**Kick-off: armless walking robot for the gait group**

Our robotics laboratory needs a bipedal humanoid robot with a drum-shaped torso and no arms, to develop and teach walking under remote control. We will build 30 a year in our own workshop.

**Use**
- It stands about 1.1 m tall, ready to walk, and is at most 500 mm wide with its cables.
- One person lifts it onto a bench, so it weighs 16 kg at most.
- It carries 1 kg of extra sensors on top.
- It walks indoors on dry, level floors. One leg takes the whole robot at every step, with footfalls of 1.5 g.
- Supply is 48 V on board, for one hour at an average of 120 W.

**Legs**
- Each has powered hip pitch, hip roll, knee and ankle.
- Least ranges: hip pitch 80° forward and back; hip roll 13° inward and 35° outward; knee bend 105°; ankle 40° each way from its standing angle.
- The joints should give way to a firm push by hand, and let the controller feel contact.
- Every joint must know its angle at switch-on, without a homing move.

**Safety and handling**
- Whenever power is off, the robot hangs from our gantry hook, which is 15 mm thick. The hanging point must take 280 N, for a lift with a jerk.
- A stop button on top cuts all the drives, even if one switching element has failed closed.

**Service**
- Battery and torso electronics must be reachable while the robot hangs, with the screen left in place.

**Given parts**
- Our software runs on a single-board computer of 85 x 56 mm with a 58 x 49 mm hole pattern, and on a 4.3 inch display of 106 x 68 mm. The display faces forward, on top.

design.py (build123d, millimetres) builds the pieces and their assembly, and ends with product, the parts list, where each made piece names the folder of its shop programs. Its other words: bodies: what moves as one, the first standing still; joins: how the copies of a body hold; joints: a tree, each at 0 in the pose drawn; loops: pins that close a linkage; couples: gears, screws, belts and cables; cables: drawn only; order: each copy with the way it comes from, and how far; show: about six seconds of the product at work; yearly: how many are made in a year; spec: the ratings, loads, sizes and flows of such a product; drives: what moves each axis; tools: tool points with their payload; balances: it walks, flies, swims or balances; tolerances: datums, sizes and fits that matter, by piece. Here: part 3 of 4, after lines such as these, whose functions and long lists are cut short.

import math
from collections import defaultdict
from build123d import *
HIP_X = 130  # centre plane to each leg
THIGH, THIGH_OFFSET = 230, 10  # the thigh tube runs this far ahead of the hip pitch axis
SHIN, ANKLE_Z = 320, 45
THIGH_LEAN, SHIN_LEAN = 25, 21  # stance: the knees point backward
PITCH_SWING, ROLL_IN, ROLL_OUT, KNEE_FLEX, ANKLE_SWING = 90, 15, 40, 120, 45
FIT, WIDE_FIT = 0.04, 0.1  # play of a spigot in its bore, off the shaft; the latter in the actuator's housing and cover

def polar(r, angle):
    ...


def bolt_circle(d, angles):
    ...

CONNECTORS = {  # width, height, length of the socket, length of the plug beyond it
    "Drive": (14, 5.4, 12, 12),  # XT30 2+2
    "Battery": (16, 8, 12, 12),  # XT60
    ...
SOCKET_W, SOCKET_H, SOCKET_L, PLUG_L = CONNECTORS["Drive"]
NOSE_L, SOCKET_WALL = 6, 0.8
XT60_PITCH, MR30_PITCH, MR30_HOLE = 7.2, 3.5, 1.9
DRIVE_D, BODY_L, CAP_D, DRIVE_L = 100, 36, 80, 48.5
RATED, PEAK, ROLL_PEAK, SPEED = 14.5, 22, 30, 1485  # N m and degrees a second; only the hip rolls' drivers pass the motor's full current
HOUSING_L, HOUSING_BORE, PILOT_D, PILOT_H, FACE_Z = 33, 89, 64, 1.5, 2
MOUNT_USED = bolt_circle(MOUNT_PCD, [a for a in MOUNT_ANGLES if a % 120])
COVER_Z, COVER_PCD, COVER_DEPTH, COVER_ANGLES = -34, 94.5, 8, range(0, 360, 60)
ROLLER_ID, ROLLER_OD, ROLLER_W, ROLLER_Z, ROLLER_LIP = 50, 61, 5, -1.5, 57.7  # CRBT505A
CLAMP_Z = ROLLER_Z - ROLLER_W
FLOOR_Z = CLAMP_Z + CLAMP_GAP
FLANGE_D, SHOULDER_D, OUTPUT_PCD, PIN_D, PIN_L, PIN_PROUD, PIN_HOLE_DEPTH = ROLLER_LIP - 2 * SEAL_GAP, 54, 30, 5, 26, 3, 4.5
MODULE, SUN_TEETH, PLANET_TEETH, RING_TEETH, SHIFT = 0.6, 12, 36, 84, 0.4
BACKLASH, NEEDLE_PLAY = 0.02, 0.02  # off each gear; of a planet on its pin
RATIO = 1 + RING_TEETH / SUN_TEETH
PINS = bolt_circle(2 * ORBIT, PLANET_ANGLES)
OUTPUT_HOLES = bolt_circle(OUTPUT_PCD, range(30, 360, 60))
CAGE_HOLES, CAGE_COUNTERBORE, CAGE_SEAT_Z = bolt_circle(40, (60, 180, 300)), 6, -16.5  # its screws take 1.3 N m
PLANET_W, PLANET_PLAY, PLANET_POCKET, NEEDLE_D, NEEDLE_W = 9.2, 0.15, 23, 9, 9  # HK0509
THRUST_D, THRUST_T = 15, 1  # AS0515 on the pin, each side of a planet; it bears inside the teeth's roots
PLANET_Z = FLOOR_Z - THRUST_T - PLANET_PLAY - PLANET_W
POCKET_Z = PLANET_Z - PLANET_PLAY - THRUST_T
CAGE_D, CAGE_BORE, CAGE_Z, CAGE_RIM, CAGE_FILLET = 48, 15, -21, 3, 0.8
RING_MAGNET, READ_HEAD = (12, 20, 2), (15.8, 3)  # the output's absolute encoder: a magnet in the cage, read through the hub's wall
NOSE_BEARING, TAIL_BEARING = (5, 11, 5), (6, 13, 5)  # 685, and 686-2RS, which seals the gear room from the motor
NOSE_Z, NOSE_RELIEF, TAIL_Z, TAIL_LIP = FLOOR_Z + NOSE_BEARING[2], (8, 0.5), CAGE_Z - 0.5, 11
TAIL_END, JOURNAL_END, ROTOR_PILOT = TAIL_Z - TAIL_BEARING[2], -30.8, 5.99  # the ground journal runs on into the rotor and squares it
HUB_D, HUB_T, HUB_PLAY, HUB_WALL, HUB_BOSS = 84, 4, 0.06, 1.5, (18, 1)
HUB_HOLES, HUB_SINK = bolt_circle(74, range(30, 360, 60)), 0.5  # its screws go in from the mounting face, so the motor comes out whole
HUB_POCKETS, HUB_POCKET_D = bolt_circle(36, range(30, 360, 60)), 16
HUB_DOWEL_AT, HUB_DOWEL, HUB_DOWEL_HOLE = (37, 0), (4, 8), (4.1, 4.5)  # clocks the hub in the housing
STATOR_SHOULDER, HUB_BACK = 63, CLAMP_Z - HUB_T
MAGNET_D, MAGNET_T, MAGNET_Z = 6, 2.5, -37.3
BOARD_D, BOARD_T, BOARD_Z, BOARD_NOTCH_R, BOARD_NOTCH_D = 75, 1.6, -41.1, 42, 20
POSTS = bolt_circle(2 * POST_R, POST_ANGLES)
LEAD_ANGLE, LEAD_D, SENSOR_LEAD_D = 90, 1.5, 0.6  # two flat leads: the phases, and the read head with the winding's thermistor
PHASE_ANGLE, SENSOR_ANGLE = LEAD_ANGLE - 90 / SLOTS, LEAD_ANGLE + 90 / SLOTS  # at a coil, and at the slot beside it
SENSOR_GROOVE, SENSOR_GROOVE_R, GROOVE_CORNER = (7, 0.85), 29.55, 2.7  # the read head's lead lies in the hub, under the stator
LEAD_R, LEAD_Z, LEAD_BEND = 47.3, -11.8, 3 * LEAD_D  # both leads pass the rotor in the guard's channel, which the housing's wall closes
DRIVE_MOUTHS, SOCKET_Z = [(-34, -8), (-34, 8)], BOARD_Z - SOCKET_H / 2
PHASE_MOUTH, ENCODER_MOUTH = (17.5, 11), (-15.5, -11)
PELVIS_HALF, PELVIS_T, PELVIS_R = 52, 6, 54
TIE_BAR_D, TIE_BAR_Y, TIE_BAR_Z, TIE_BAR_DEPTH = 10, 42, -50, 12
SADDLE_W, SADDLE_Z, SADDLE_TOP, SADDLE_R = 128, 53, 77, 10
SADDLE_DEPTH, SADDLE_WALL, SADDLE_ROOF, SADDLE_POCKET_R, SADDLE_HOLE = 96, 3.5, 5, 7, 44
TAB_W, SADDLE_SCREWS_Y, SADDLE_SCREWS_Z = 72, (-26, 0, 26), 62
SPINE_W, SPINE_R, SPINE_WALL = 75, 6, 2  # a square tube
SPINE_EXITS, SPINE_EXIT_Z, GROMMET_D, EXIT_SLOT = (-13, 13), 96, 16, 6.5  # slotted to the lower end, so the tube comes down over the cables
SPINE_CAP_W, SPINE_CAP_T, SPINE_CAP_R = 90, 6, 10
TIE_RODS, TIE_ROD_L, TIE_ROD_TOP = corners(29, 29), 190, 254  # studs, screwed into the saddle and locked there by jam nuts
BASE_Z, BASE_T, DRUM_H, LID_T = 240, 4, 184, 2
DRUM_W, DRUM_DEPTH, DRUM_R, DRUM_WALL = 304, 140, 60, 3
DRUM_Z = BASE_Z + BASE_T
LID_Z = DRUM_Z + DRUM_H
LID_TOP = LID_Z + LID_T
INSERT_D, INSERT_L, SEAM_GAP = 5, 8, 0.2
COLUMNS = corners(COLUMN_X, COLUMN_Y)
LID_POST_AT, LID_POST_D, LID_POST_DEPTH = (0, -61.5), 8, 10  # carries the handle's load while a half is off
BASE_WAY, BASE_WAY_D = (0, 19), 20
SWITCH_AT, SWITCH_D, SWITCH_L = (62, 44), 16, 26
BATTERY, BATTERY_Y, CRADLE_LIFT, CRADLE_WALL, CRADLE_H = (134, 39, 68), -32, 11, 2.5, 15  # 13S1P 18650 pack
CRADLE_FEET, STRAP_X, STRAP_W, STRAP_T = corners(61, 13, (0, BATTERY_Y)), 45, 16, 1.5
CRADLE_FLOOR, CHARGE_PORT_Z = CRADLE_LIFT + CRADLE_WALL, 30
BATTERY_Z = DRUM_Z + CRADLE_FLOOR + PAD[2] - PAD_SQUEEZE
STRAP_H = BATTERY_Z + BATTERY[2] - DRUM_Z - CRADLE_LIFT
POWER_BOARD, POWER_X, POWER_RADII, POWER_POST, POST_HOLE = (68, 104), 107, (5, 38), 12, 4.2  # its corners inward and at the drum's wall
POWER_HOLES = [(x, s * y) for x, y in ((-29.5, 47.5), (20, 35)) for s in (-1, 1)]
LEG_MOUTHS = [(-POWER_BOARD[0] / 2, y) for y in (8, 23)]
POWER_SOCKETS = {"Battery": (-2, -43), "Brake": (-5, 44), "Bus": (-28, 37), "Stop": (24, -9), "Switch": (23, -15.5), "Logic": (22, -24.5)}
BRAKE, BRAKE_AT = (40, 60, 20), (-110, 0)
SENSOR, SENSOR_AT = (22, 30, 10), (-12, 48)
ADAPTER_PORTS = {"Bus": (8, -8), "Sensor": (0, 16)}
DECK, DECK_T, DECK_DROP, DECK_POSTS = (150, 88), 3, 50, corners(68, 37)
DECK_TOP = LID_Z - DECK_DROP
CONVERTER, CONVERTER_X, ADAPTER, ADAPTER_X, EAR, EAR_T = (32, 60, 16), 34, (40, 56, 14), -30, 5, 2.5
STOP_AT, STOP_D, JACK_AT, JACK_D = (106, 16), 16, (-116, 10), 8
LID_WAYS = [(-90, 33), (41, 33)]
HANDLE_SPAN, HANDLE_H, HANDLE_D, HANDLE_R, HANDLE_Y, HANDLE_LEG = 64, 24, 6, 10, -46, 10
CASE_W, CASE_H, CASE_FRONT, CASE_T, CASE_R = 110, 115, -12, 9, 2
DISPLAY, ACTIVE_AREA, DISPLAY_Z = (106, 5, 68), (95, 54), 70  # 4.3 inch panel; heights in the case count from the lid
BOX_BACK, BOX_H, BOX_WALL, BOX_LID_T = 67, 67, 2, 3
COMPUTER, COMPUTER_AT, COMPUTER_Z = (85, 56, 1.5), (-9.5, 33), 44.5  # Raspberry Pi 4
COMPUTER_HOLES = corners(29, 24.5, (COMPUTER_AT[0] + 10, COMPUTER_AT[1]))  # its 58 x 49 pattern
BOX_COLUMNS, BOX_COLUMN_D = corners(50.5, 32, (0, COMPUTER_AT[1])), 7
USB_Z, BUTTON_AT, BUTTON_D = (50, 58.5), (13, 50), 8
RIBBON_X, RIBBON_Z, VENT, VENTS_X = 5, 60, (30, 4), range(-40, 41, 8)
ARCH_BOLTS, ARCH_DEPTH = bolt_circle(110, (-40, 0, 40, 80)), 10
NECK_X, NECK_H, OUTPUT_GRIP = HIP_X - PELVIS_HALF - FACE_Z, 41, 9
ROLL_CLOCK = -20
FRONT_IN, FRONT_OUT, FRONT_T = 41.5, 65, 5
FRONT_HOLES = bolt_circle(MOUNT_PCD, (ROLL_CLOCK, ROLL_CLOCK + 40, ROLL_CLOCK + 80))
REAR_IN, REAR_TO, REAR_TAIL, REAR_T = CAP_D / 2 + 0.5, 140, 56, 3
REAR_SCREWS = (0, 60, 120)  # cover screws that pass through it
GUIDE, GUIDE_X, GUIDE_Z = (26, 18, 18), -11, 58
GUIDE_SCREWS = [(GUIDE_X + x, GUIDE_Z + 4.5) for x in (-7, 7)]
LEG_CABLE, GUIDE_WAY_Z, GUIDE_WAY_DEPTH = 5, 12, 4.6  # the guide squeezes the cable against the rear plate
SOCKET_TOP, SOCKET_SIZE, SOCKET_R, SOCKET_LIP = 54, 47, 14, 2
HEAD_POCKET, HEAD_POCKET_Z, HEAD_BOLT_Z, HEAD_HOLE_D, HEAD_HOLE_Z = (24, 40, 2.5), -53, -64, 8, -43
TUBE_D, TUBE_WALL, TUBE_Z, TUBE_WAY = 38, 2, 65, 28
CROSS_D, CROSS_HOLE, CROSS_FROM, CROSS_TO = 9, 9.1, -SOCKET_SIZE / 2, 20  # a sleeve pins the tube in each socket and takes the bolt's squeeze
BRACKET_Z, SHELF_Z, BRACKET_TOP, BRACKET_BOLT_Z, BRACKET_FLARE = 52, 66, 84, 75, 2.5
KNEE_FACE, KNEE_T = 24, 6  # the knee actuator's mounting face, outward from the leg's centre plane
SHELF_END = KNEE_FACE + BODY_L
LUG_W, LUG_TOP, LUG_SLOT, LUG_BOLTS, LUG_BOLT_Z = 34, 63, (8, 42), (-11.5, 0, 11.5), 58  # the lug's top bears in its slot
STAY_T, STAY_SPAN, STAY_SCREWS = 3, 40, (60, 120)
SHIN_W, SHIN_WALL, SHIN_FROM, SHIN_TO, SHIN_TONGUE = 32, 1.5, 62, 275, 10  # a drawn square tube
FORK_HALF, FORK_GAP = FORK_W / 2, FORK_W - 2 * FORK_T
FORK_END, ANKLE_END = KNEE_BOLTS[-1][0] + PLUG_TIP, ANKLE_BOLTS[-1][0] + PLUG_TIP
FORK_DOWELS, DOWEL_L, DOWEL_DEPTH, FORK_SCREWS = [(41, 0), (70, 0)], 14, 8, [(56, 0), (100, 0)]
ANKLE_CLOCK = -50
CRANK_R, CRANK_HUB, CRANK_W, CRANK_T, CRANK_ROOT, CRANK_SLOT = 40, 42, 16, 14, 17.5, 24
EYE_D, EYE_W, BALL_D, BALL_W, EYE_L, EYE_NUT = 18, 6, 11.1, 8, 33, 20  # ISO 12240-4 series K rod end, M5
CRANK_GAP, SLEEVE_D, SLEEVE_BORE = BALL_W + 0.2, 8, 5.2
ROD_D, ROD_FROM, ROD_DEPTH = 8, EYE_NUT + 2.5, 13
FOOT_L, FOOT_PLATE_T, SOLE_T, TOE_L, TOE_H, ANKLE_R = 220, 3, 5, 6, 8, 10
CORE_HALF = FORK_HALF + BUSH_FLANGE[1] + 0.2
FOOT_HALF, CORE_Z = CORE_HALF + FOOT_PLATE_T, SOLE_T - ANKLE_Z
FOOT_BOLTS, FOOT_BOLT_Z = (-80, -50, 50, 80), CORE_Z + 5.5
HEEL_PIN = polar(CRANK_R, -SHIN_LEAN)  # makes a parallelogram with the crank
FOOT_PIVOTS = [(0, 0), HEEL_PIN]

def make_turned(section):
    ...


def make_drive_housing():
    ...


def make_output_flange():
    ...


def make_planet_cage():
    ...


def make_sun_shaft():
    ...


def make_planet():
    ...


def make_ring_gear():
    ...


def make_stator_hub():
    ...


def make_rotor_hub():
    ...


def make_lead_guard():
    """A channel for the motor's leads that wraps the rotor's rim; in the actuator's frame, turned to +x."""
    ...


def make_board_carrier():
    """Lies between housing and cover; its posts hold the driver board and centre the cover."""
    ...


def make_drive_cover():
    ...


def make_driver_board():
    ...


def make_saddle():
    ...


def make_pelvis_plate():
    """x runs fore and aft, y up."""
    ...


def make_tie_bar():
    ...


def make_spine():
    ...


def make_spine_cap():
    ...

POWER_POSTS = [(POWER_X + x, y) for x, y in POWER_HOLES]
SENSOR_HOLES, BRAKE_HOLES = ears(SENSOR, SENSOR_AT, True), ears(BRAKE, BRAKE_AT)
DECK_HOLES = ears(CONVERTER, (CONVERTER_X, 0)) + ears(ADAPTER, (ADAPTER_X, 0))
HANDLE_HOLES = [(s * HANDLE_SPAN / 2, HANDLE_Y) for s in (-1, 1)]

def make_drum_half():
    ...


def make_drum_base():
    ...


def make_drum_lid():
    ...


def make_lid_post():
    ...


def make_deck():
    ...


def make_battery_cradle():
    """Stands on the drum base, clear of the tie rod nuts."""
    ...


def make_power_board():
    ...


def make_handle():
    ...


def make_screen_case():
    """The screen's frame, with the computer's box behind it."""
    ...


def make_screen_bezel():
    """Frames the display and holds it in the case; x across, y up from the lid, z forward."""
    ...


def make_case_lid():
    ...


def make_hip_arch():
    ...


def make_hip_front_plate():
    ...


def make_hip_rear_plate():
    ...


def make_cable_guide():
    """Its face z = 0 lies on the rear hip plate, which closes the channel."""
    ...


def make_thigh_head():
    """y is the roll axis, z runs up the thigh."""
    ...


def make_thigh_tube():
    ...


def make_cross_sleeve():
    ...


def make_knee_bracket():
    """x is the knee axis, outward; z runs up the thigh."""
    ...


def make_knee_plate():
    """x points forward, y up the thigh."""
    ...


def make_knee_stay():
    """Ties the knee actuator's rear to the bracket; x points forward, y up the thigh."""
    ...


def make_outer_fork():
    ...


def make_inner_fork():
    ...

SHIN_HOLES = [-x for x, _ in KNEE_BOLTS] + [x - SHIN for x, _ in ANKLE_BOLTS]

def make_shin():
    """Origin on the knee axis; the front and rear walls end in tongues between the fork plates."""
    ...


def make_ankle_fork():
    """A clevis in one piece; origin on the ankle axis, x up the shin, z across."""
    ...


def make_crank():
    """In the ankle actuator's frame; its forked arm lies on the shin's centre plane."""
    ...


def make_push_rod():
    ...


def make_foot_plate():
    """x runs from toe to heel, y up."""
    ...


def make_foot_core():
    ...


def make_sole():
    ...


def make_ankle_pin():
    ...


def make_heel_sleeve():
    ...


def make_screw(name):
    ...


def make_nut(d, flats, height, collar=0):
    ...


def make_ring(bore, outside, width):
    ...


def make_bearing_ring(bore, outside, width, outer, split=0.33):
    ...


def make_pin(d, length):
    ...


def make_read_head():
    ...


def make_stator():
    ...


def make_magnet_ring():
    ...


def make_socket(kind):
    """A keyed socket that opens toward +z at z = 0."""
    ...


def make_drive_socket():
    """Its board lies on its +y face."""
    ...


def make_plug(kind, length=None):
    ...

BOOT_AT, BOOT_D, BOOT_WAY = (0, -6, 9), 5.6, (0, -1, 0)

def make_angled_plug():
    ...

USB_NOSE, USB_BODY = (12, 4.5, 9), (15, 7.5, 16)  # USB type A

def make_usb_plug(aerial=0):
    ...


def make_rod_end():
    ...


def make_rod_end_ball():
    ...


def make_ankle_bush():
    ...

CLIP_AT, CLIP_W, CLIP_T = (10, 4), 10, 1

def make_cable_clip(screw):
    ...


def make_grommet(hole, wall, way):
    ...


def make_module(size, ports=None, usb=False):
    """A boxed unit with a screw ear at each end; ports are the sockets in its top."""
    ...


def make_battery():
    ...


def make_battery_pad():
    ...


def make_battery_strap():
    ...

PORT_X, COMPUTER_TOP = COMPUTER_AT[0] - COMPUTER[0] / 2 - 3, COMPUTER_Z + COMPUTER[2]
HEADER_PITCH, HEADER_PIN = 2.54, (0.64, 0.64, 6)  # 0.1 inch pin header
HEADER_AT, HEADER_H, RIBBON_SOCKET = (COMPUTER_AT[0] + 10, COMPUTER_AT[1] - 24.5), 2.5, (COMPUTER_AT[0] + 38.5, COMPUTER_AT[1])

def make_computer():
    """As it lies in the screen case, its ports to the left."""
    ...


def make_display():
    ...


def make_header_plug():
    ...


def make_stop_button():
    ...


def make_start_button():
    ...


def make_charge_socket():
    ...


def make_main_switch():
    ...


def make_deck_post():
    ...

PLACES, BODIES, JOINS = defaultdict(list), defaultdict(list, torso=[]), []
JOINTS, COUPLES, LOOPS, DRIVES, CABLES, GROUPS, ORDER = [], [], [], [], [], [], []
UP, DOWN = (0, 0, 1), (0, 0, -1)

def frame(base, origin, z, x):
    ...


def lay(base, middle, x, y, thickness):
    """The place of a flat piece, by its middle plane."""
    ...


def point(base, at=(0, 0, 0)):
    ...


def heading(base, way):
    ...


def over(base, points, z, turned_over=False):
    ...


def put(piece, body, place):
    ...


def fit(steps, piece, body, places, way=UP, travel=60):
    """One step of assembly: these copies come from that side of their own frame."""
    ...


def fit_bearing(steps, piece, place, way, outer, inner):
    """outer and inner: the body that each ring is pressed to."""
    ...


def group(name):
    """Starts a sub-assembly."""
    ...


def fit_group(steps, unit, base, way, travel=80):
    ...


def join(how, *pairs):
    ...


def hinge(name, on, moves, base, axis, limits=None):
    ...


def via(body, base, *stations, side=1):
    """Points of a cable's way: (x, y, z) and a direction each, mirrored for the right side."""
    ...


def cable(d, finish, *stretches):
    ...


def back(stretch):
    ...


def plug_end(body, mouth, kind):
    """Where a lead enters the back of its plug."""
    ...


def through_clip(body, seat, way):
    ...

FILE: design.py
def actuator(name, fixed, moving, case, dowel, axis, limits, cover="Drive cover", open_screws=(), clipped=False, plugs=("Drive plug", "Drive plug"), plugging=None,
             peak=PEAK):
    """Builds one joint. Gives its sub-assembly, the frame of its output, and where its upper and its lower cable leave it.

    clipped: a clip holds the lower cable, which flexes with a joint; plugs: the upper and the lower one; plugging takes the plugs' steps if they come later.
    """
    along = Plane(case).to_local_coords(case.position + Vector(dowel))
    turn = math.degrees(math.atan2(along.Y, along.X))
    output, rotor, spinning = case * Rot(Z=turn), case * Rot(Z=RATIO * turn), f"{name} rotor"
    unit, flange_unit, cage_unit, motor_unit, rotor_unit, board_unit = (group(f"{name} {part}") for part in ("drive", "flange", "cage", "motor", "bell", "board"))
    steps = unit["steps"]

    # output side
    housing = fit(steps, "Drive housing", fixed, case)
    roller = fit_bearing(steps, "Output bearing", case * Pos(Z=CLAMP_Z), DOWN, fixed, moving)
    flange = fit(flange_unit["steps"], "Output flange", moving, output)
    nose = fit_bearing(flange_unit["steps"], "Nose bearing", output * Pos(Z=FLOOR_Z), DOWN, moving, spinning)
    pins = fit(flange_unit["steps"], "Planet pin", moving, over(output, PINS, FACE_Z + PIN_PROUD - PIN_L), UP, 40)
    fit_group(steps, flange_unit, case, UP, 40)
    fit(steps, "Thrust washer", moving, over(output, PINS, FLOOR_Z - THRUST_T), DOWN, 45)
    planets = []
    for k, pin in enumerate(PINS, 1):
        wheel, place = group(f"{name} planet {k}"), output * Location((*pin, PLANET_Z), 180 / PLANET_TEETH - turn * RING_TEETH / PLANET_TEETH)
        planets.append(fit(wheel["steps"], "Planet", wheel["group"], place))
        join("press", (fit(wheel["steps"], "Needle bearing", wheel["group"], place * Pos(Z=(PLANET_W - NEEDLE_W) / 2)), planets[-1]))
        fit_group(steps, wheel, case, DOWN, 45)
        hinge(wheel["group"], moving, wheel["group"], place, UP)
    fit(steps, "Thrust washer", moving, over(output, PINS, POCKET_Z), DOWN, 45)
    cage = fit(cage_unit["steps"], "Planet cage", moving, output)
    target = fit(cage_unit["steps"], "Output magnet", moving, output * Pos(Z=CAGE_Z), DOWN)
    fit_group(steps, cage_unit, case, DOWN, 45)
    fit(steps, "Cage screw", moving, over(output, CAGE_HOLES, CAGE_SEAT_Z, True))

    # the motor, with ring gear and sun, is one cartridge, its leads bonded into hub and guard on the bench; it slides in on its collar
    # while the rotor is rocked to mesh the sun and then the ring, finds its dowel, and needs no press
    hub = fit(motor_unit["steps"], "Stator hub", fixed, case)
    tail = fit_bearing(motor_unit["steps"], "Tail bearing", case * Pos(Z=TAIL_END), UP, fixed, spinning)
    ring = fit(motor_unit["steps"], "Ring gear", fixed, case)
    key = fit(motor_unit["steps"], "Hub dowel", fixed, case * Pos(*HUB_DOWEL_AT, HUB_BACK), DOWN, 30)
    head = fit(motor_unit["steps"], "Read head", fixed, case * Pos(*HUB_POCKETS[1], READ_HEAD_Z), DOWN)
    stator = fit(motor_unit["steps"], "Stator", fixed, case, DOWN)
    sun = fit(motor_unit["steps"], "Sun shaft", spinning, rotor)
    web = fit(rotor_unit["steps"], "Rotor hub", spinning, rotor)
    magnets = fit(rotor_unit["steps"], "Magnet ring", spinning, rotor)
    encoder = fit(rotor_unit["steps"], "Encoder magnet", spinning, rotor * Pos(Z=MAGNET_Z), DOWN)
    fit_group(motor_unit["steps"], rotor_unit, case, DOWN, 40)
    guard = fit(motor_unit["steps"], "Lead guard", fixed, case * Rot(Z=LEAD_ANGLE), (1, 0, 0), 20)
    fit_group(steps, motor_unit, case, DOWN, 45)
    fit(steps, "Hub screw", fixed, over(case, HUB_HOLES, -HUB_SINK))

    # the board's sockets and screws face the rear, where the cover comes off without a lead on it
    mouths = [frame(case, (*at, SOCKET_Z), (-1, 0, 0), (0, -1, 0)) for at in DRIVE_MOUTHS]
    mouths.sort(key=lambda mouth: (-round(mouth.position.Z), mouth.position.Y))
    inside = {kind: frame(case, (*at, BOARD_Z - CONNECTORS[kind][1] / 2), way, across)
              for kind, at, way, across in (("Phase", PHASE_MOUTH, (-1, 0, 0), (0, -1, 0)), ("Encoder", ENCODER_MOUTH, (0, 1, 0), (-1, 0, 0)))}
    fit(steps, "Board carrier", fixed, case, DOWN, 30)
    board = fit(board_unit["steps"], "Driver board", fixed, case * Pos(Z=BOARD_Z))
    sockets = fit(board_unit["steps"], "Drive socket", fixed, mouths, (0, -1, 0), 20)
    motor_sockets = [fit(board_unit["steps"], f"{kind} socket", fixed, mouth, (0, -1, 0), 20) for kind, mouth in inside.items()]
    fit_group(steps, board_unit, case, DOWN, 30)
    fit(steps, "Board screw", fixed, over(case, POSTS, BOARD_Z, True))
    motor_plugs = [put(f"{kind} plug", fixed, mouth) for kind, mouth in inside.items()]
    for plug, mouth in zip(motor_plugs, inside.values()):
        steps.append({"put": [plug], "path": [[v * (NOSE_L + 1) for v in heading(mouth, UP)], [v * 20 for v in heading(case, DOWN)]]})
    fit(steps, cover, fixed, case, DOWN, 30)
    leads = [via(fixed, mouth, (BOOT_AT, BOOT_WAY) if plug == "Angled plug" else ((0, 0, PLUG_L), UP)) for plug, mouth in zip(plugs, mouths)]
    seats = {a: case * Rot(Z=a) * Location((COVER_PCD / 2, 0, -BODY_L), (180, 0, 0)) for a in COVER_ANGLES if a not in [b % 360 for b in open_screws]}
    if clipped:
        lower = 1 if Plane(case).to_local_coords(mouths[1].position).Y > 0 else -1
        angle = 180 - lower * COVER_ANGLES.step
        fit(steps, "Drive clip", fixed, seats[angle])
        leads[1] += via(fixed, case * Rot(Z=-90), *CLIP_TURN, side=-lower)
        leads[1] += through_clip(fixed, seats[angle], lower)
        seats[angle] = seats[angle] * Pos(Z=CLIP_T)
    fit(steps, "Cover screw", fixed, list(seats.values()))
    plugs = [fit(steps if plugging is None else plugging, piece, fixed, mouth, UP, 30) for piece, mouth in zip(plugs, mouths)]
    join("press", (roller[0], housing), (roller[1], flange), (nose[0], flange), (tail[0], hub), (tail[1], sun), (ring, hub), (key, hub), (web, sun),
         *[(pin, flange) for pin in pins], *zip(plugs + motor_plugs, sockets + motor_sockets))
    join("glue", (stator, hub), (magnets, web), (encoder, web), (target, cage), (head, hub), (guard, hub))
    join("solder", *[(socket, board) for socket in sockets + motor_sockets])

    sense = round(Vector(axis).dot(Vector(heading(case, UP))))
    JOINTS.append({"name": name, "type": "hinge", "on": fixed, "moves": moving, "at": point(case), "axis": list(axis), "range": limits})
    hinge(spinning, fixed, spinning, case, UP)
    COUPLES.extend({"follows": f"{name} planet {k}", "drive": name, "ratio": -sense * RING_TEETH / PLANET_TEETH, "between": [planet, ring], "planet": True}
                   for k, planet in enumerate(planets, 1))
    COUPLES.append({"follows": spinning, "drive": name, "ratio": sense * RATIO, "between": [sun, planets[0]], "planet": True})
    DRIVES.append({"joint": name, "by": [stator, magnets], "rated": RATED, "peak": peak, "speed": SPEED, "brake": False})
    for kind, d, finish, angle, start in (("Phase", LEAD_D, "red plastic", PHASE_ANGLE, PHASE_START), ("Encoder", SENSOR_LEAD_D, "white plastic", SENSOR_ANGLE, SENSOR_START)):
        level = BOARD_Z - CONNECTORS[kind][1] / 2
        cable(d, finish, via(fixed, case * Rot(Z=angle), *start, *LEAD_WAY), via(fixed, case * Pos(Z=level), *SERVICE_LOOPS[kind]), plug_end(fixed, inside[kind], kind))
    return unit, output, leads


# From the lower plug round to the clip
CLIP_TURN = [((23.5, -61.5, -43), (1, 0, 0.05)), ((37, -53.5, -42), (0.48, 0.87, 0.06))]
# The motor's leads, as (radius, 0, z): from the coils, and from the read head under the stator and between two coils; then both down the guard and round the board's edge
READ_HEAD_Z = TAIL_Z - HUB_WALL - READ_HEAD[1]
OUTWARD, INWARD, SENSOR_BEND = (1, 0, 0), (-1, 0, 0), 3 * SENSOR_LEAD_D
PHASE_START = [((39, 0, LEAD_Z), OUTWARD)]
SENSOR_START = [((25.7, 0, -25), OUTWARD), ((SENSOR_GROOVE_R - SENSOR_BEND, 0, -25), OUTWARD), ((SENSOR_GROOVE_R, 0, SENSOR_BEND - 25), UP),
                ((SENSOR_GROOVE_R, 0, LEAD_Z - SENSOR_BEND), UP), ((SENSOR_GROOVE_R + SENSOR_BEND, 0, LEAD_Z), OUTWARD), *PHASE_START]
LEAD_WAY = [((LEAD_R - LEAD_BEND, 0, LEAD_Z), OUTWARD), ((LEAD_R, 0, LEAD_Z - LEAD_BEND), DOWN), ((LEAD_R, 0, COVER_Z + LEAD_BEND), DOWN),
            ((LEAD_R - LEAD_BEND, 0, COVER_Z), INWARD), ((38.8, 0, COVER_Z), INWARD), ((34, 0, -39), DOWN), ((29, 0, -43.7), INWARD)]
SERVICE_LOOPS = {"Phase": [((-5.5, 17.5, 0), (0, -1, 0)), ((1.5, PHASE_MOUTH[1], 0), (1, 0, 0))], "Encoder": [((-16, 12, 0), (0, -1, 0))]}  # slack to draw the plugs

ANKLE = Pos(Z=ANKLE_Z)
KNEE = Location((ANKLE * Rot(X=-SHIN_LEAN) * Pos(Z=SHIN)).position)
TORSO = Location((KNEE * Rot(X=THIGH_LEAN) * Pos(0, THIGH_OFFSET, THIGH)).position)
SIDES = {1: "left", -1: "right"}
ACROSS, AFT, AHEAD = (1, 0, 0), (0, 1, 0), (0, -1, 0)
HIP_SLACK = [((20, 82, 94), (0.4, 0.9, -0.1)), ((52, 106, 89), (1, 0, -0.1)), ((80, 72, 82), (0.2, -1, -0.1)), ((96, 10, 74), (0.4, -0.9, -0.1))]  # for the whole pitch range
HIP_LOOPS = {  # between cable guide and roll actuator
    -1: [((59, 17, 66), (1, 0.1, -0.25)), ((76, 22, 45), (0, 0.15, -1)), ((60, 25.8, 27.5), (-1, 0, -0.15))],
    1: [((62, 15, 66), (1, 0.05, -0.25)), ((84, 27, 47), (0, 0.4, -0.9)), ((65, 31, 29), (-0.97, -0.15, -0.2))]}


def pelvis():
    """Gives where each pitch actuator's output and cables lie."""
    fit(ORDER, "Saddle", "torso", TORSO)
    fit(ORDER, "Tie rod", "torso", over(TORSO, TIE_RODS, TIE_ROD_TOP), UP, 30)
    fit(ORDER, "Thin nut M5", "torso", over(TORSO, TIE_RODS, SADDLE_TOP - SADDLE_ROOF, True))
    sides = {}
    for s, side in SIDES.items():
        case = frame(TORSO, (s * PELVIS_HALF, 0, 0), (s, 0, 0), DOWN)
        unit, *sides[s] = actuator(f"{side} hip pitch", "torso", f"{side} hip", case, heading(Rot(X=THIGH_LEAN), (0, s, 0)), ACROSS,
                                   [-PITCH_SWING - THIGH_LEAN, PITCH_SWING - THIGH_LEAN])
        fit(unit["steps"], "Pelvis plate", "torso", lay(TORSO, (s * (PELVIS_HALF + PELVIS_T / 2), 0, 0), AFT, UP, PELVIS_T), (0, 0, s))
        fit(unit["steps"], "Plate screw", "torso", over(case, MOUNT_USED, PELVIS_T))
        fit_group(ORDER, unit, TORSO, DOWN, 120)
        fit(ORDER, "Saddle screw", "torso", [frame(TORSO, (s * SADDLE_W / 2, y, SADDLE_SCREWS_Z), (s, 0, 0), AFT) for y in SADDLE_SCREWS_Y])
    fit(ORDER, "Tie bar", "torso", [frame(TORSO, (0, y, TIE_BAR_Z), ACROSS, DOWN) for y in (-TIE_BAR_Y, TIE_BAR_Y)], (1, 0, 0), 30)
    for s in SIDES:
        fit(ORDER, "Tie bar screw", "torso", [frame(TORSO, (s * (PELVIS_HALF + PELVIS_T), y, TIE_BAR_Z), (s, 0, 0), AFT) for y in (-TIE_BAR_Y, TIE_BAR_Y)])
    return sides


def leg(s, pitch_output, pitch_lead):
    """Gives the steps that fasten the hip's cable, which wait until it is led out of the spine."""
    side, out = SIDES[s], (s, 0, 0)
    hip, thigh, shin, crank, rod, foot = (f"{side} {link}" for link in ("hip", "thigh", "shin", "crank", "rod", "foot"))
    at_hip, at_knee = Pos(X=s * HIP_X) * TORSO * Rot(X=THIGH_LEAN), Pos(X=s * HIP_X) * KNEE * Rot(X=THIGH_LEAN)
    at_shin, at_foot = Pos(X=s * HIP_X) * KNEE * Rot(X=-SHIN_LEAN), Pos(X=s * HIP_X) * ANKLE
    half, inward = BODY_L / 2, (-s, 0, 0)
    on_hip = lambda points, y: [frame(at_hip, (-s * u, y, v), (0, math.copysign(1, y), 0), UP) for u, v in points]

    # hip
    fit(ORDER, "Hip arch", hip, frame(at_hip, (0, 0, 0), (0, s, 0), inward), (-1, 0, 0))
    fit(ORDER, "Output screw", hip, over(pitch_output, OUTPUT_HOLES, FACE_Z + OUTPUT_GRIP), UP, 80)
    clock, plugging = polar(1, ROLL_CLOCK), []
    case = frame(at_hip, (0, -half, 0), AHEAD, (-s * clock[0], 0, clock[1]))
    unit, output, roll_leads = actuator(f"{side} hip roll", hip, thigh, case, heading(at_hip, UP), heading(at_hip, (0, -s, 0)), [-ROLL_IN, ROLL_OUT],
                                        open_screws=[-s * a for a in REAR_SCREWS], plugs=("Drive plug", "Angled plug"), plugging=plugging, peak=ROLL_PEAK)
    fit(unit["steps"], "Hip front plate", hip, lay(at_hip, (0, -half - FRONT_T / 2, 0), inward, UP, FRONT_T), (0, 0, -s))
    fit(unit["steps"], "Mounting screw", hip, on_hip(FRONT_HOLES, -half - FRONT_T))
    fit_group(ORDER, unit, at_hip, AHEAD, 120)
    fit(ORDER, "Plate screw", hip, on_hip(ARCH_BOLTS, -half - FRONT_T))
    fit(ORDER, "Hip rear plate", hip, lay(at_hip, (0, half + REAR_T / 2, 0), inward, UP, REAR_T), (0, 0, s), 120)
    fit(ORDER, "Plate screw", hip, on_hip(ARCH_BOLTS, half + REAR_T))
    seats = [case * Rot(Z=-s * a) * Location((COVER_PCD / 2, 0, -BODY_L - REAR_T), (180, 0, 0)) for a in REAR_SCREWS]
    fit(ORDER, "Drive clip", hip, seats[0])
    fit(ORDER, "Long cover screw", hip, [seats[0] * Pos(Z=CLIP_T), *seats[1:]])
    fit(plugging, "Cable guide", hip, frame(at_hip, (-s * GUIDE_X, half, GUIDE_Z), AHEAD, ACROSS))
    fit(plugging, "Tapping screw", hip, on_hip(GUIDE_SCREWS, half + REAR_T))

    # thigh
    head = fit(ORDER, "Thigh head", thigh, at_hip, AHEAD, 100)
    fit(ORDER, "Output screw", thigh, over(output, OUTPUT_HOLES, FACE_Z + OUTPUT_GRIP))
    tube = fit(ORDER, "Thigh tube", thigh, at_knee * Pos(Z=TUBE_Z), DOWN)
    bracket = fit(ORDER, "Knee bracket", thigh, frame(at_knee, (0, 0, 0), UP, out), DOWN)
    join("glue", (tube, head), (tube, bracket))
    upper, lower = (frame(at_knee, (0, 0, z), AFT, out) for z in (THIGH + HEAD_BOLT_Z, BRACKET_BOLT_Z))
    fit(ORDER, "Cross sleeve", thigh, upper, DOWN)
    fit(ORDER, "Cross sleeve", thigh, lower * Rot(X=90 - 90 * s), DOWN)  # the right bracket is the left one turned round
    fit(ORDER, "Thigh bolt", thigh, [over(place, [(0, 0)], CROSS_FROM, True)[0] for place in (upper, lower)], UP, 80)
    fit(ORDER, "Cable clip", thigh, lower * Pos(Z=SOCKET_SIZE / 2))
    fit(ORDER, "Lock nut M5", thigh, [upper * Pos(Z=SOCKET_SIZE / 2), lower * Pos(Z=SOCKET_SIZE / 2 + CLIP_T)])

    # knee
    case = frame(at_knee, (s * KNEE_FACE, 0, 0), inward, AHEAD)
    bent = THIGH_LEAN + SHIN_LEAN
    unit, output, knee_leads = actuator(f"{side} knee", thigh, shin, case, heading(at_shin, DOWN), ACROSS, [bent - KNEE_FLEX, bent], "Knee drive cover",
                                        [s * a for a in STAY_SCREWS], clipped=True)
    fit(unit["steps"], "Knee plate", thigh, lay(at_knee, (s * (KNEE_FACE - KNEE_T / 2), 0, 0), AHEAD, UP, KNEE_T), (0, 0, s))
    fit(unit["steps"], "Mounting screw", thigh, over(case, MOUNT_USED, KNEE_T))
    outer, inner, dowelled = frame(at_shin, (0, 0, 0), out, DOWN), frame(at_shin, (0, 0, 0), inward, DOWN), group(f"{side} outer fork")
    fork = fit(dowelled["steps"], "Outer fork", shin, outer)
    join("press", *[(dowel, fork) for dowel in fit(dowelled["steps"], "Fork dowel", shin, over(inner, FORK_DOWELS, -DOWEL_L / 2), UP, 20)])
    fit_group(unit["steps"], dowelled, outer, DOWN, 60)
    fit(unit["steps"], "Fork screw", shin, over(output, OUTPUT_HOLES, KNEE_FACE - FORK_GAP / 2))
    fit_group(ORDER, unit, at_knee, DOWN, 60)
    fit(ORDER, "Knee stay", thigh, lay(at_knee, (s * (SHELF_END + STAY_T / 2), 0, 0), AHEAD, UP, STAY_T), (0, 0, -s))
    fit(ORDER, "Lug bolt", thigh, [frame(at_knee, (s * (SHELF_END + STAY_T), y, LUG_BOLT_Z), out, UP) for y in LUG_BOLTS])
    fit(ORDER, "Long cover screw", thigh, over(case, bolt_circle(COVER_PCD, [s * a for a in STAY_SCREWS]), -BODY_L - STAY_T, True))

    # ankle actuator, crank and push rod
    clock = polar(1, ANKLE_CLOCK)
    case = frame(at_shin, (-s * FORK_HALF, 0, 0), out, (0, -clock[0], clock[1]))
    unit, output, ankle_leads = actuator(f"{side} ankle", shin, crank, case, heading(at_shin, AFT), ACROSS, [-ANKLE_SWING, ANKLE_SWING],
                                         clipped=True, plugs=("Bus terminator", "Drive plug"))
    steps, linkage = unit["steps"], group(f"{side} linkage")
    fit(steps, "Inner fork", shin, inner, DOWN)
    fit(steps, "Ankle drive screw", shin, over(inner, MOUNT_USED, FORK_GAP / 2, True))
    top = frame(at_shin, (0, CRANK_R, 0), DOWN, ACROSS)
    bottom = top * Location((0, 0, SHIN), (180, 0, 0))
    fit(linkage["steps"], "Push rod", rod, top * Pos(Z=ROD_FROM))
    for end, body in ((top, crank), (bottom, foot)):
        eye = group(f"{body} rod end")
        eye["steps"].append({"put": [put("Rod end", rod, end), put("Rod end ball", body, end)]})
        fit(eye["steps"], "Thin nut M5", rod, end * Pos(Z=EYE_NUT))
        fit_group(linkage["steps"], eye, end, DOWN, 30)
    arm = fit(linkage["steps"], "Crank", crank, output, (-1, 0, 0))
    join("press", (fit(linkage["steps"], "Crank pin", crank, output * Pos(CRANK_R, 0, FORK_HALF - CRANK_T / 2)), arm))
    fit_group(steps, linkage, case, UP, 40)
    fit(steps, "Output screw", crank, over(output, OUTPUT_HOLES, FORK_HALF - CRANK_GAP / 2))
    GROUPS.append(unit)
    ORDER.append({"put": ["@" + unit["group"]], "path": [[-s * 30, 0, 0], [0, 220, 0]]})
    fit(ORDER, "Rib screw", shin, over(inner, FORK_SCREWS, FORK_HALF), UP, 70)

    # shin
    fit(ORDER, "Shin", shin, at_shin, DOWN, 90)
    clevis, at_ankle = group(f"{side} ankle fork"), at_shin * Pos(Z=-SHIN)
    fork = fit(clevis["steps"], "Ankle fork", shin, frame(at_ankle, (0, 0, 0), out, UP))
    for k in SIDES:
        join("press", (fit(clevis["steps"], "Ankle bush", shin, frame(at_ankle, (k * FORK_HALF, 0, 0), (k, 0, 0), UP)), fork))
    fit_group(ORDER, clevis, at_shin, DOWN, ANKLE_END + 25)
    for k in SIDES:
        fit(ORDER, "Shin screw", shin, [frame(at_shin, (k * SHIN_W / 2, 0, z), (k, 0, 0), UP) for z in SHIN_HOLES], UP, 70)

    # foot
    blade = group(f"{side} blade")
    steps = blade["steps"]
    core = fit(steps, "Foot core", foot, at_foot)
    for k in SIDES:
        fit(steps, "Foot plate", foot, lay(at_foot, (k * (CORE_HALF + FOOT_PLATE_T / 2), 0, 0), AFT, UP, FOOT_PLATE_T), (0, 0, k))
    on_foot = lambda k, points: [frame(at_foot, (k * FOOT_HALF, y, z), (k, 0, 0), AFT) for y, z in points]
    fit(steps, "Foot bolt", foot, on_foot(s, [(y, FOOT_BOLT_Z) for y in FOOT_BOLTS]))
    fit(steps, "Lock nut M4", foot, on_foot(-s, [(y, FOOT_BOLT_Z) for y in FOOT_BOLTS]))
    join("glue", (fit(steps, "Sole", foot, at_foot * Pos(Z=-ANKLE_Z), DOWN), core))
    fit(ORDER, "Ankle pin", foot, frame(at_foot, (0, 0, 0), out, UP))
    fit_group(ORDER, blade, at_foot, DOWN)
    for k in SIDES:
        fit(ORDER, "Heel sleeve", foot, frame(at_foot, (0, *HEEL_PIN), (k, 0, 0), AFT), (1, 0, 0), 100)
    fit(ORDER, "Pivot bolt", foot, on_foot(s, FOOT_PIVOTS))
    fit(ORDER, "Lock nut M5", foot, on_foot(-s, FOOT_PIVOTS))
    hinge(f"{side} foot", shin, foot, at_foot, ACROSS, [-ANKLE_SWING, ANKLE_SWING])
    hinge(f"{side} rod", crank, rod, top, ACROSS, [-ANKLE_SWING, ANKLE_SWING])
    LOOPS.append({"between": [rod, foot], "at": point(bottom), "axis": list(ACROSS)})

    # the leg's power and bus chain
    channel = (half - GUIDE_WAY_DEPTH / 2, GUIDE_Z + GUIDE_WAY_Z)
    cable(LEG_CABLE, "black rubber", pitch_lead,
          via("torso", TORSO, ((10, 10, 72), (0.05, 0.12, 1)), ((SPINE_EXITS[1], SPINE_W / 2 - 4, SPINE_EXIT_Z), AFT), ((SPINE_EXITS[1], SPINE_W / 2 + 4, SPINE_EXIT_Z), AFT),
              *HIP_SLACK, side=s),
          via(hip, at_hip, *[((-GUIDE_X + end * (GUIDE[0] / 2 + 1), *channel), ACROSS) for end in (-1, 1)], *HIP_LOOPS[s], side=s), back(roll_leads[0]))
    cable(LEG_CABLE, "black rubber", roll_leads[1], via(hip, at_hip, ((26, 48, 9), (-1, 0, 0.1)), ((-36, 39, 12), (-0.92, -0.33, -0.12)), side=s), through_clip(hip, seats[0], -s),
          via(thigh, at_hip, ((-38, 50, -50), (0.4, 0.85, -0.35)), ((-12, 78, -88), (0.5, 0, -0.85)), ((8, 46, -122), (0.15, -0.95, -0.3)), side=s),
          through_clip(thigh, lower * Pos(Z=SOCKET_SIZE / 2), s),
          via(thigh, at_knee, ((24, 54, 42), (0.5, 0.78, -0.4)), ((52, 76, 24), (0.85, 0, -0.5)), side=s), back(knee_leads[0]))
    cable(LEG_CABLE, "black rubber", knee_leads[1], via(shin, at_shin, ((44, 62, -48), (-0.8, 0.35, -0.5)), ((4, 80, -56), (-1, 0, 0)), ((-35, 64, -46), (-0.8, -0.35, 0.5)), side=s),
          back(ankle_leads[1]))
    return plugging

def torso(pitch_leads, hip_wiring):
    body, drum = "torso", TORSO * Pos(Z=DRUM_Z)
    fit(ORDER, "Spine", body, TORSO * Pos(Z=SADDLE_TOP), UP, 200)
    spine = BODIES[body][-1]
    join("snap", *[(grommet, spine) for grommet in fit(ORDER, "Grommet", body, [frame(TORSO, (x, SPINE_W / 2 - SPINE_WALL, SPINE_EXIT_Z), AFT, UP) for x in SPINE_EXITS])])
    fit(ORDER, "Spine cap", body, TORSO * Pos(Z=BASE_Z - SPINE_CAP_T))

    # drum base with its switch, sensor, brake chopper and power board
    floor = group("drum floor")
    steps = floor["steps"]
    base = fit(steps, "Drum base", body, TORSO * Pos(Z=BASE_Z))
    join("press", *[(post, base) for post in fit(steps, "Board post", body, over(TORSO, POWER_POSTS, BASE_Z), DOWN)])
    fit(steps, "Main switch", body, over(TORSO, [SWITCH_AT], BASE_Z, True))
    fit(steps, "Panel nut M16", body, drum * Pos(*SWITCH_AT))
    sensor = fit(steps, "Inertial sensor", body, drum * Location(SENSOR_AT, 90))
    fit(steps, "Brake chopper", body, drum * Pos(*BRAKE_AT))
    fit(steps, "Small screw", body, over(drum, SENSOR_HOLES + BRAKE_HOLES, EAR_T))
    fit(steps, "Lid post", body, drum * Pos(*LID_POST_AT))
    fit(steps, "Lid post screw", body, over(drum, [LID_POST_AT], -BASE_T, True))
    fit_group(ORDER, floor, TORSO, UP, 40)
    fit(ORDER, "Washer M5", body, over(drum, TIE_RODS, 0))
    fit(ORDER, "Lock nut M5", body, over(drum, TIE_RODS, 1))
    join("snap", (fit(ORDER, "Base grommet", body, TORSO * Pos(*BASE_WAY, BASE_Z)), base))  # split, round the leg cables once their plugs have passed
    ORDER.extend(hip_wiring)
    unit, top = group("power unit"), TORSO * Pos(POWER_X, 0, BASE_Z + POWER_POST + BOARD_T)
    board = fit(unit["steps"], "Power board", body, top * Pos(Z=-BOARD_T))
    mouths = {"Drive": [frame(top, (*at, SOCKET_H / 2), (-1, 0, 0), AFT) for at in LEG_MOUTHS],
              **{kind: [top * Location((*at, CONNECTORS[kind][2]), 180 * (kind == "Battery"))] for kind, at in POWER_SOCKETS.items()}}
    sockets = {kind: fit(unit["steps"], f"{kind} socket", body, places, (0, -1, 0) if kind == "Drive" else UP) for kind, places in mouths.items()}
    fit_group(ORDER, unit, TORSO, UP)
    fit(ORDER, "Small screw", body, over(top, POWER_HOLES, 0))
    plugging = []
    for kind, places in mouths.items():
        join("solder", *[(socket, board) for socket in sockets[kind]])
        join("press", *zip(fit(ORDER if kind in ("Drive", "Brake", "Switch") else plugging, f"{kind} plug", body, places, UP, 20), sockets[kind]))
    sensor_port = drum * Location((*SENSOR_AT, SENSOR[2]), 90)
    plugging.append({"put": [put("Sensor plug", body, sensor_port)], "path": [[0, 0, 40], [DRUM_W / 2 + 30, 0, 0]]})
    join("press", (BODIES[body][-1], sensor))
    on_board = {kind: plug_end(body, places[0], kind) for kind, places in mouths.items()}

    # battery and drum wall
    cradle = fit(ORDER, "Battery cradle", body, drum)
    fit(ORDER, "Lid screw", body, over(drum, CRADLE_FEET, BASE_T))
    join("glue", (fit(ORDER, "Battery pad", body, drum * Pos(0, BATTERY_Y, CRADLE_FLOOR)), cradle))
    battery = fit(ORDER, "Battery", body, TORSO * Pos(0, BATTERY_Y, BATTERY_Z))
    for x in (-STRAP_X, STRAP_X):
        strap = put("Battery strap", body, drum * Pos(x, BATTERY_Y, CRADLE_LIFT + STRAP_H / 2))
        ORDER.append({"put": [strap], "in_place": "wound"})
        join("tie", (strap, battery), (strap, cradle))  # closed by hook and loop
    charge_port = frame(TORSO, (-BATTERY[0] / 2, BATTERY_Y, BATTERY_Z + CHARGE_PORT_Z), (-1, 0, 0), AFT)
    join("press", (fit(ORDER, "Charge plug", body, charge_port, UP, 20), battery))
    closing = {s: [] for s in SIDES}  # either half slides out sideways, while the other and the post carry the lid
    for s, side in SIDES.items():
        wall, place = group(f"{side} drum wall"), drum * Rot(Z=90 - 90 * s)
        half = fit(wall["steps"], "Drum half", body, place)
        for z in (0, DRUM_H):
            join("press", *[(insert, half) for insert in fit(wall["steps"], "Insert", body, over(place, COLUMNS[::3], z, not z))])  # melted in
        fit_group(closing[s], wall, place, ACROSS, DRUM_W / 2 + 10)
        fit(closing[s], "Base screw", body, over(place, COLUMNS[::3], -BASE_T, True), UP, 30)
    ORDER.extend(closing[-1])

    # screen case with display and computer
    head, on_lid = group("head"), TORSO * Pos(Z=LID_TOP)
    steps = head["steps"]
    case = fit(steps, "Screen case", body, on_lid)
    join("glue", (fit(steps, "Display", body, on_lid * Pos(0, CASE_FRONT, DISPLAY_Z), AHEAD), case))
    join("glue", (fit(steps, "Screen bezel", body, frame(on_lid, (0, CASE_FRONT, 0), AHEAD, ACROSS)), case))
    computer = fit(steps, "Computer", body, on_lid, UP, 90)
    fit(steps, "Computer screw", body, over(on_lid, COMPUTER_HOLES, COMPUTER_TOP), UP, 90)
    button = frame(on_lid, (CASE_W / 2, *BUTTON_AT), ACROSS, UP)
    fit(steps, "Start button", body, button)
    put("Panel nut M8", body, button * Location((0, 0, -BOX_WALL), (180, 0, 0)))
    steps.append({"put": [BODIES[body][-1]], "path": [[-14, 0, 0], [0, 0, 80]]})
    header = on_lid * Pos(HEADER_AT[0] + 8 * HEADER_PITCH, HEADER_AT[1], COMPUTER_TOP + HEADER_H)
    join("press", (fit(steps, "Header plug", body, header, UP, 80), computer))
    fit(steps, "Case lid", body, on_lid * Pos(Z=BOX_H))
    fit(steps, "Tapping screw", body, over(on_lid, BOX_COLUMNS, BOX_H + BOX_LID_T))

    # deck with converter and bus adapter
    shelf, on_deck = group("deck"), TORSO * Pos(Z=DECK_TOP)
    steps = shelf["steps"]
    fit(steps, "Deck", body, on_deck * Pos(Z=-DECK_T))
    fit(steps, "Converter", body, on_deck * Pos(X=CONVERTER_X))
    adapter = fit(steps, "CAN adapter", body, on_deck * Pos(X=ADAPTER_X))
    fit(steps, "Small screw", body, over(on_deck, DECK_HOLES, EAR_T))
    fit(steps, "Deck post", body, over(on_deck, DECK_POSTS, 0))
    fit(steps, "Post screw", body, over(on_deck, DECK_POSTS, -DECK_T, True))
    port = frame(on_deck, (ADAPTER_X - ADAPTER[0] / 2, 0, ADAPTER[2] / 2), (-1, 0, 0), AFT)
    join("press", (fit(steps, "USB plug", body, port), adapter))
    channels = {kind: on_deck * Pos(ADAPTER_X + x, y, ADAPTER[2]) for kind, (x, y) in ADAPTER_PORTS.items()}
    join("press", *[(fit(steps, f"{kind} plug", body, place), adapter) for kind, place in channels.items()])

    # lid with handle, stop button and charge socket
    top_unit, under = group("lid"), lambda points: over(TORSO, points, LID_Z, True)
    steps = top_unit["steps"]
    lid = fit(steps, "Drum lid", body, TORSO * Pos(Z=LID_Z))
    join("snap", *[(grommet, lid) for grommet in fit(steps, "Grommet", body, over(TORSO, LID_WAYS, LID_Z))])
    grip = group("handle")
    fit(grip["steps"], "Handle", body, on_lid * Pos(Y=HANDLE_Y))
    fit(grip["steps"], "Thin nut M6", body, over(on_lid, HANDLE_HOLES, 0), DOWN)
    fit_group(steps, grip, TORSO, UP)
    fit(steps, "Lock nut M6", body, under(HANDLE_HOLES))
    for piece, nut, at in (("Stop button", "Panel nut M16", STOP_AT), ("Charge socket", "Panel nut M8", JACK_AT)):
        fit(steps, piece, body, on_lid * Pos(*at))
        fit(steps, nut, body, under([at]))
    fit_group(steps, head, TORSO, UP)
    fit(steps, "Tapping screw", body, under(COMPUTER_HOLES))
    fit_group(steps, shelf, TORSO, DOWN)
    fit(steps, "Post screw", body, over(on_lid, DECK_POSTS, 0), UP, 130)
    fit_group(ORDER, top_unit, TORSO, UP)
    fit(ORDER, "Lid screw", body, over(on_lid, [*COLUMNS[1:3], LID_POST_AT], 0), UP, 130)
    ORDER.extend(plugging + closing[1])
    fit(ORDER, "Lid screw", body, over(on_lid, COLUMNS[::3], 0), UP, 130)
    ports = [frame(on_lid, (PORT_X, COMPUTER_AT[1], z), (-1, 0, 0), AFT) for z in USB_Z]
    join("press", (fit(ORDER, "USB plug", body, ports[0]), computer), (fit(ORDER, "Gamepad receiver", body, ports[1]), computer))

    # wiring; heights count from the hip axis
    way = lambda *stations: via(body, TORSO, *stations)
    black, red, west = "black rubber", "red rubber", (-1, 0, 0)
    for s, mouth in zip(SIDES, mouths["Drive"]):
        x, y = BASE_WAY[0] + s * 3.2, mouth.position.Y - TORSO.position.Y
        cable(LEG_CABLE, black, via(body, mouth, ((0, 0, PLUG_L), UP)),
              way(((x + 19, (y + BASE_WAY[1]) / 2, 266), west), ((x, BASE_WAY[1], 247), DOWN), ((x, BASE_WAY[1], 225), DOWN), ((s * 8, -8, 110), DOWN)), back(pitch_leads[s]))
    battery_top = BATTERY_Z + BATTERY[2]
    for pole, finish, y, rise in ((1, red, -44, 366), (-1, black, -34, 352)):  # plus at the plug's square end
        cable(4, finish, way(((56, y, battery_top), UP), ((82, y, rise), ACROSS)), via(body, mouths["Battery"][0], ((pole * XT60_PITCH / 2, 0, PLUG_L), DOWN)))
    cable(4, black, way(((BRAKE_AT[0] + 10, 0, DRUM_Z + BRAKE[2]), UP), ((-66, 0, 306), ACROSS), ((30, 2, 312), ACROSS), ((84, 30, 312), (0.8, 0.55, -0.2))), on_board["Brake"])
    cable(3, black, way(((*SWITCH_AT, BASE_Z + SWITCH_L), UP), ((100, 14, 300), (0.75, -0.65, 0))), on_board["Switch"])
    cable(3, red, way(((*STOP_AT, LID_TOP - 30), DOWN), ((112, 2, 345), (0.2, -0.15, -1))), on_board["Stop"])
    cable(3, red, way(((CONVERTER_X + CONVERTER[0] / 2, -20, DECK_TOP + 8), ACROSS), ((78, -21, DECK_TOP + 6), (1, -0.1, -0.2)), ((104, -23, 325), (0.3, 0, -1))), on_board["Logic"])
    cable(3, black, back(plug_end(body, channels["Bus"], "Bus")), way(((-6, -8, 411), ACROSS), ((62, -8, 411), ACROSS), ((88, 8, 384), (0, 0.4, -0.9))), on_board["Bus"])
    cable(3, black, back(plug_end(body, sensor_port, "Sensor")), way(((-58, 48, 320), UP), ((-52, 51, 388), (0.1, 0, 1)), ((-38, 34, 413), (0.5, -0.85, 0))),
          plug_end(body, channels["Sensor"], "Sensor"))
    cable(3, red, way(((*JACK_AT, LID_TOP - 13), DOWN), ((-104, -24, 322), DOWN)), plug_end(body, charge_port, "Charge"))
    cable(4, black, via(body, ports[0], ((0, 0, USB_BODY[2]), UP)), way(((*LID_WAYS[0], 458), DOWN), ((*LID_WAYS[0], 424), DOWN), ((-92, 10, 398), (0.3, -0.7, -0.65))),
          via(body, port, ((0, 0, USB_BODY[2]), DOWN)))
    cable(2.5, red, way(((CONVERTER_X + 4, 22, DECK_TOP + CONVERTER[2]), UP), ((*LID_WAYS[1], 424), UP), ((*LID_WAYS[1], 474), UP), ((31, 27, 488), (-0.8, -0.6, 0))),
          via(body, header, ((0, HEADER_PITCH, 9), AHEAD)))
    cable(1.5, black, via(body, button, ((0, 0, -14), DOWN)), via(body, header, ((2 * HEADER_PITCH, 0, 9), west)))
    cable(0.5, "white plastic", via(body, on_lid, ((RIBBON_X, CASE_FRONT + DISPLAY[1], RIBBON_Z), AFT), ((RIBBON_X, 16, RIBBON_Z), AFT), ((20, 39, RIBBON_Z), ACROSS),
                                    ((RIBBON_SOCKET[0], 39, COMPUTER_TOP + 5.5), DOWN)))


PITCH_DRIVES = pelvis()
HIP_WIRING = [step for s, (output, leads) in PITCH_DRIVES.items() for step in leg(s, output, leads[1])]
torso({s: leads[0] for s, (_, leads) in PITCH_DRIVES.items()}, HIP_WIRING)


def copies(piece, shape):
    return [place * shape for place in PLACES[piece]]


def screws(piece):
    return copies(piece, make_screw(piece))


if __name__ == "__main__":
    drive_cover = make_drive_cover()
    assembly = Compound(children=[
        *copies("Drive housing", make_drive_housing()),  # Drive housing
        *copies("Drive cover", drive_cover),  # Drive cover
        *copies("Knee drive cover", drive_cover),  # Knee drive cover
        *copies("Output flange", make_output_flange()),  # Output flange
        *copies("Planet cage", make_planet_cage()),  # Planet cage
        *copies("Sun shaft", make_sun_shaft()),  # Sun shaft
        *copies("Planet", make_planet()),  # Planet
        *copies("Ring gear", make_ring_gear()),  # Ring gear
        *copies("Stator hub", make_stator_hub()),  # Stator hub
        *copies("Rotor hub", make_rotor_hub()),  # Rotor hub
        *copies("Lead guard", make_lead_guard()),  # Lead guard
        *copies("Board carrier", make_board_carrier()),  # Board carrier
        *copies("Driver board", make_driver_board()),  # Driver board
        *copies("Saddle", make_saddle()),  # Saddle
        *copies("Pelvis plate", make_pelvis_plate()),  # Pelvis plate
        *copies("Tie bar", make_tie_bar()),  # Tie bar
        *copies("Spine", make_spine()),  # Spine
        *copies("Spine cap", make_spine_cap()),  # Spine cap
        *copies("Drum half", make_drum_half()),  # Drum half
        *copies("Drum base", make_drum_base()),  # Drum base
        *copies("Drum lid", make_drum_lid()),  # Drum lid
        *copies("Lid post", make_lid_post()),  # Lid post
        *copies("Deck", make_deck()),  # Deck
        *copies("Battery cradle", make_battery_cradle()),  # Battery cradle
        *copies("Power board", make_power_board()),  # Power board
        *copies("Handle", make_handle()),  # Handle
        *copies("Screen case", make_screen_case()),  # Screen case
        *copies("Screen bezel", make_screen_bezel()),  # Screen bezel
        *copies("Case lid", make_case_lid()),  # Case lid
        *copies("Hip arch", make_hip_arch()),  # Hip arch
        *copies("Hip front plate", make_hip_front_plate()),  # Hip front plate
        *copies("Hip rear plate", make_hip_rear_plate()),  # Hip rear plate
        *copies("Cable guide", make_cable_guide()),  # Cable guide
        *copies("Thigh head", make_thigh_head()),  # Thigh head
        *copies("Thigh tube", make_thigh_tube()),  # Thigh tube
        *copies("Cross sleeve", make_cross_sleeve()),  # Cross sleeve
        *copies("Knee bracket", make_knee_bracket()),  # Knee bracket
        *copies("Knee plate", make_knee_plate()),  # Knee plate
        *copies("Knee stay", make_knee_stay()),  # Knee stay
        *copies("Outer fork", make_outer_fork()),  # Outer fork
        *copies("Inner fork", make_inner_fork()),  # Inner fork
        *copies("Shin", make_shin()),  # Shin
        *copies("Ankle fork", make_ankle_fork()),  # Ankle fork
        *copies("Crank", make_crank()),  # Crank
        *copies("Push rod", make_push_rod()),  # Push rod
        *copies("Foot plate", make_foot_plate()),  # Foot plate
        *copies("Foot core", make_foot_core()),  # Foot core
        *copies("Sole", make_sole()),  # Sole
        *copies("Ankle pin", make_ankle_pin()),  # Ankle pin
        *copies("Heel sleeve", make_heel_sleeve()),  # Heel sleeve
        *copies("Stator", make_stator()),  # Stator
        *copies("Magnet ring", make_magnet_ring()),  # Magnet ring
        *copies("Encoder magnet", make_pin(MAGNET_D, MAGNET_T)),  # Encoder magnet
        *copies("Output magnet", make_ring(*RING_MAGNET)),  # Output magnet
        *copies("Read head", make_read_head()),  # Read head
        *copies("Output bearing outer ring", make_bearing_ring(ROLLER_ID, ROLLER_OD, ROLLER_W, True, 0.5)),  # Output bearing outer ring
        *copies("Output bearing inner ring", make_bearing_ring(ROLLER_ID, ROLLER_OD, ROLLER_W, False, 0.5)),  # Output bearing inner ring
        *copies("Nose bearing outer ring", make_bearing_ring(*NOSE_BEARING, True)),  # Nose bearing outer ring
        *copies("Nose bearing inner ring", make_bearing_ring(*NOSE_BEARING, False)),  # Nose bearing inner ring
        *copies("Tail bearing outer ring", make_bearing_ring(*TAIL_BEARING, True)),  # Tail bearing outer ring
        *copies("Tail bearing inner ring", make_bearing_ring(*TAIL_BEARING, False)),  # Tail bearing inner ring
        *copies("Needle bearing", make_ring(PIN_D + NEEDLE_PLAY, NEEDLE_D, NEEDLE_W)),  # Needle bearing
        *copies("Planet pin", make_pin(PIN_D, PIN_L)),  # Planet pin
        *copies("Thrust washer", make_ring(PIN_D + FIT, THRUST_D, THRUST_T)),  # Thrust washer
        *copies("Hub dowel", make_pin(*HUB_DOWEL)),  # Hub dowel
        *copies("Crank pin", make_pin(PIN_D, CRANK_T)),  # Crank pin
        *copies("Fork dowel", make_pin(PIN_D, DOWEL_L)),  # Fork dowel
        *copies("Rod end", make_rod_end()),  # Rod end
        *copies("Rod end ball", make_rod_end_ball()),  # Rod end ball
        *copies("Ankle bush", make_ankle_bush()),  # Ankle bush
        *copies("Drive socket", make_drive_socket()),  # Drive socket
        *copies("Drive plug", make_plug("Drive")),  # Drive plug
        *copies("Angled plug", make_angled_plug()),  # Angled plug
        *copies("Bus terminator", make_plug("Drive", PLUG_L - 4)),  # Bus terminator
        *copies("Battery socket", make_socket("Battery")),  # Battery socket
        *copies("Battery plug", make_plug("Battery")),  # Battery plug
        *copies("Brake socket", make_socket("Brake")),  # Brake socket
        *copies("Brake plug", make_plug("Brake")),  # Brake plug
        *copies("Phase socket", make_socket("Phase")),  # Phase socket
        *copies("Phase plug", make_plug("Phase")),  # Phase plug
        *copies("Encoder socket", make_socket("Encoder")),  # Encoder socket
        *copies("Encoder plug", make_plug("Encoder")),  # Encoder plug
        *copies("Switch socket", make_socket("Switch")),  # Switch socket
        *copies("Switch plug", make_plug("Switch")),  # Switch plug
        *copies("Stop socket", make_socket("Stop")),  # Stop socket
        *copies("Stop plug", make_plug("Stop")),  # Stop plug
        *copies("Logic socket", make_socket("Logic")),  # Logic socket
        *copies("Logic plug", make_plug("Logic")),  # Logic plug
        *copies("Bus socket", make_socket("Bus")),  # Bus socket
        *copies("Bus plug", make_plug("Bus")),  # Bus plug
        *copies("Sensor plug", make_plug("Sensor")),  # Sensor plug
        *copies("Charge plug", make_plug("Charge")),  # Charge plug
        *copies("USB plug", make_usb_plug()),  # USB plug
        *copies("Gamepad receiver", make_usb_plug(18)),  # Gamepad receiver
        *copies("Header plug", make_header_plug()),  # Header plug
        *copies("Battery", make_battery()),  # Battery
        *copies("Battery pad", make_battery_pad()),  # Battery pad
        *copies("Battery strap", make_battery_strap()),  # Battery strap
        *copies("Computer", make_computer()),  # Computer
        *copies("Display", make_display()),  # Display
        *copies("Converter", make_module(CONVERTER)),  # Converter
        *copies("CAN adapter", make_module(ADAPTER, ADAPTER_PORTS, True)),  # CAN adapter
        *copies("Inertial sensor", make_module(SENSOR, {"Sensor": (0, 0)})),  # Inertial sensor
        *copies("Brake chopper", make_module(BRAKE)),  # Brake chopper
        *copies("Main switch", make_main_switch()),  # Main switch
        *copies("Stop button", make_stop_button()),  # Stop button
        *copies("Start button", make_start_button()),  # Start button
        *copies("Charge socket", make_charge_socket()),  # Charge socket
        *copies("Cable clip", make_cable_clip(5)),  # Cable clip
        *copies("Drive clip", make_cable_clip(3)),  # Drive clip
        *copies("Grommet", make_grommet(GROMMET_D, LID_T, LEG_CABLE)),  # Grommet
        *copies("Base grommet", make_grommet(BASE_WAY_D, BASE_T, 2 * LEG_CABLE + 2)),  # Base grommet
        *copies("Deck post", make_deck_post()),  # Deck post
        *copies("Board post", make_ring(3, POST_HOLE, POWER_POST)),  # Board post
        *copies("Insert", make_turned([(2, 0), (INSERT_D / 2, 0), (INSERT_D / 2, -INSERT_L), (2, -INSERT_L)])),  # Insert
        *copies("Tie rod", make_turned([(0, 0), (5 / 2, 0, 0.5), (5 / 2, -TIE_ROD_L, 0.5), (0, -TIE_ROD_L)])),  # Tie rod
        *copies("Lock nut M4", make_nut(4, 7, 3.2, 1.8)),  # Lock nut M4
        *copies("Lock nut M5", make_nut(5, 8, 4.7, 1.5)),  # Lock nut M5
        *copies("Lock nut M6", make_nut(6, 10, 5.2, 1.8)),  # Lock nut M6
        *copies("Thin nut M5", make_nut(5, 8, 2.5)),  # Thin nut M5
        *copies("Thin nut M6", make_nut(6, 10, 3)),  # Thin nut M6
        *copies("Panel nut M8", make_nut(BUTTON_D, 11, 2)),  # Panel nut M8
        *copies("Panel nut M16", make_nut(STOP_D, 19, 3)),  # Panel nut M16
        *copies("Washer M5", make_ring(5.3, 10, 1)),  # Washer M5
        *screws("Cage screw"),  # Cage screw
        *screws("Hub screw"),  # Hub screw
        *screws("Board screw"),  # Board screw
        *screws("Cover screw"),  # Cover screw
        *screws("Long cover screw"),  # Long cover screw
        *screws("Plate screw"),  # Plate screw
        *screws("Mounting screw"),  # Mounting screw
        *screws("Output screw"),  # Output screw
        *screws("Fork screw"),  # Fork screw
        *screws("Saddle screw"),  # Saddle screw
        *screws("Rib screw"),  # Rib screw
        *screws("Shin screw"),  # Shin screw
        *screws("Ankle drive screw"),  # Ankle drive screw
        *screws("Tie bar screw"),  # Tie bar screw
        *screws("Thigh bolt"),  # Thigh bolt
        *screws("Lug bolt"),  # Lug bolt
        *screws("Foot bolt"),  # Foot bolt
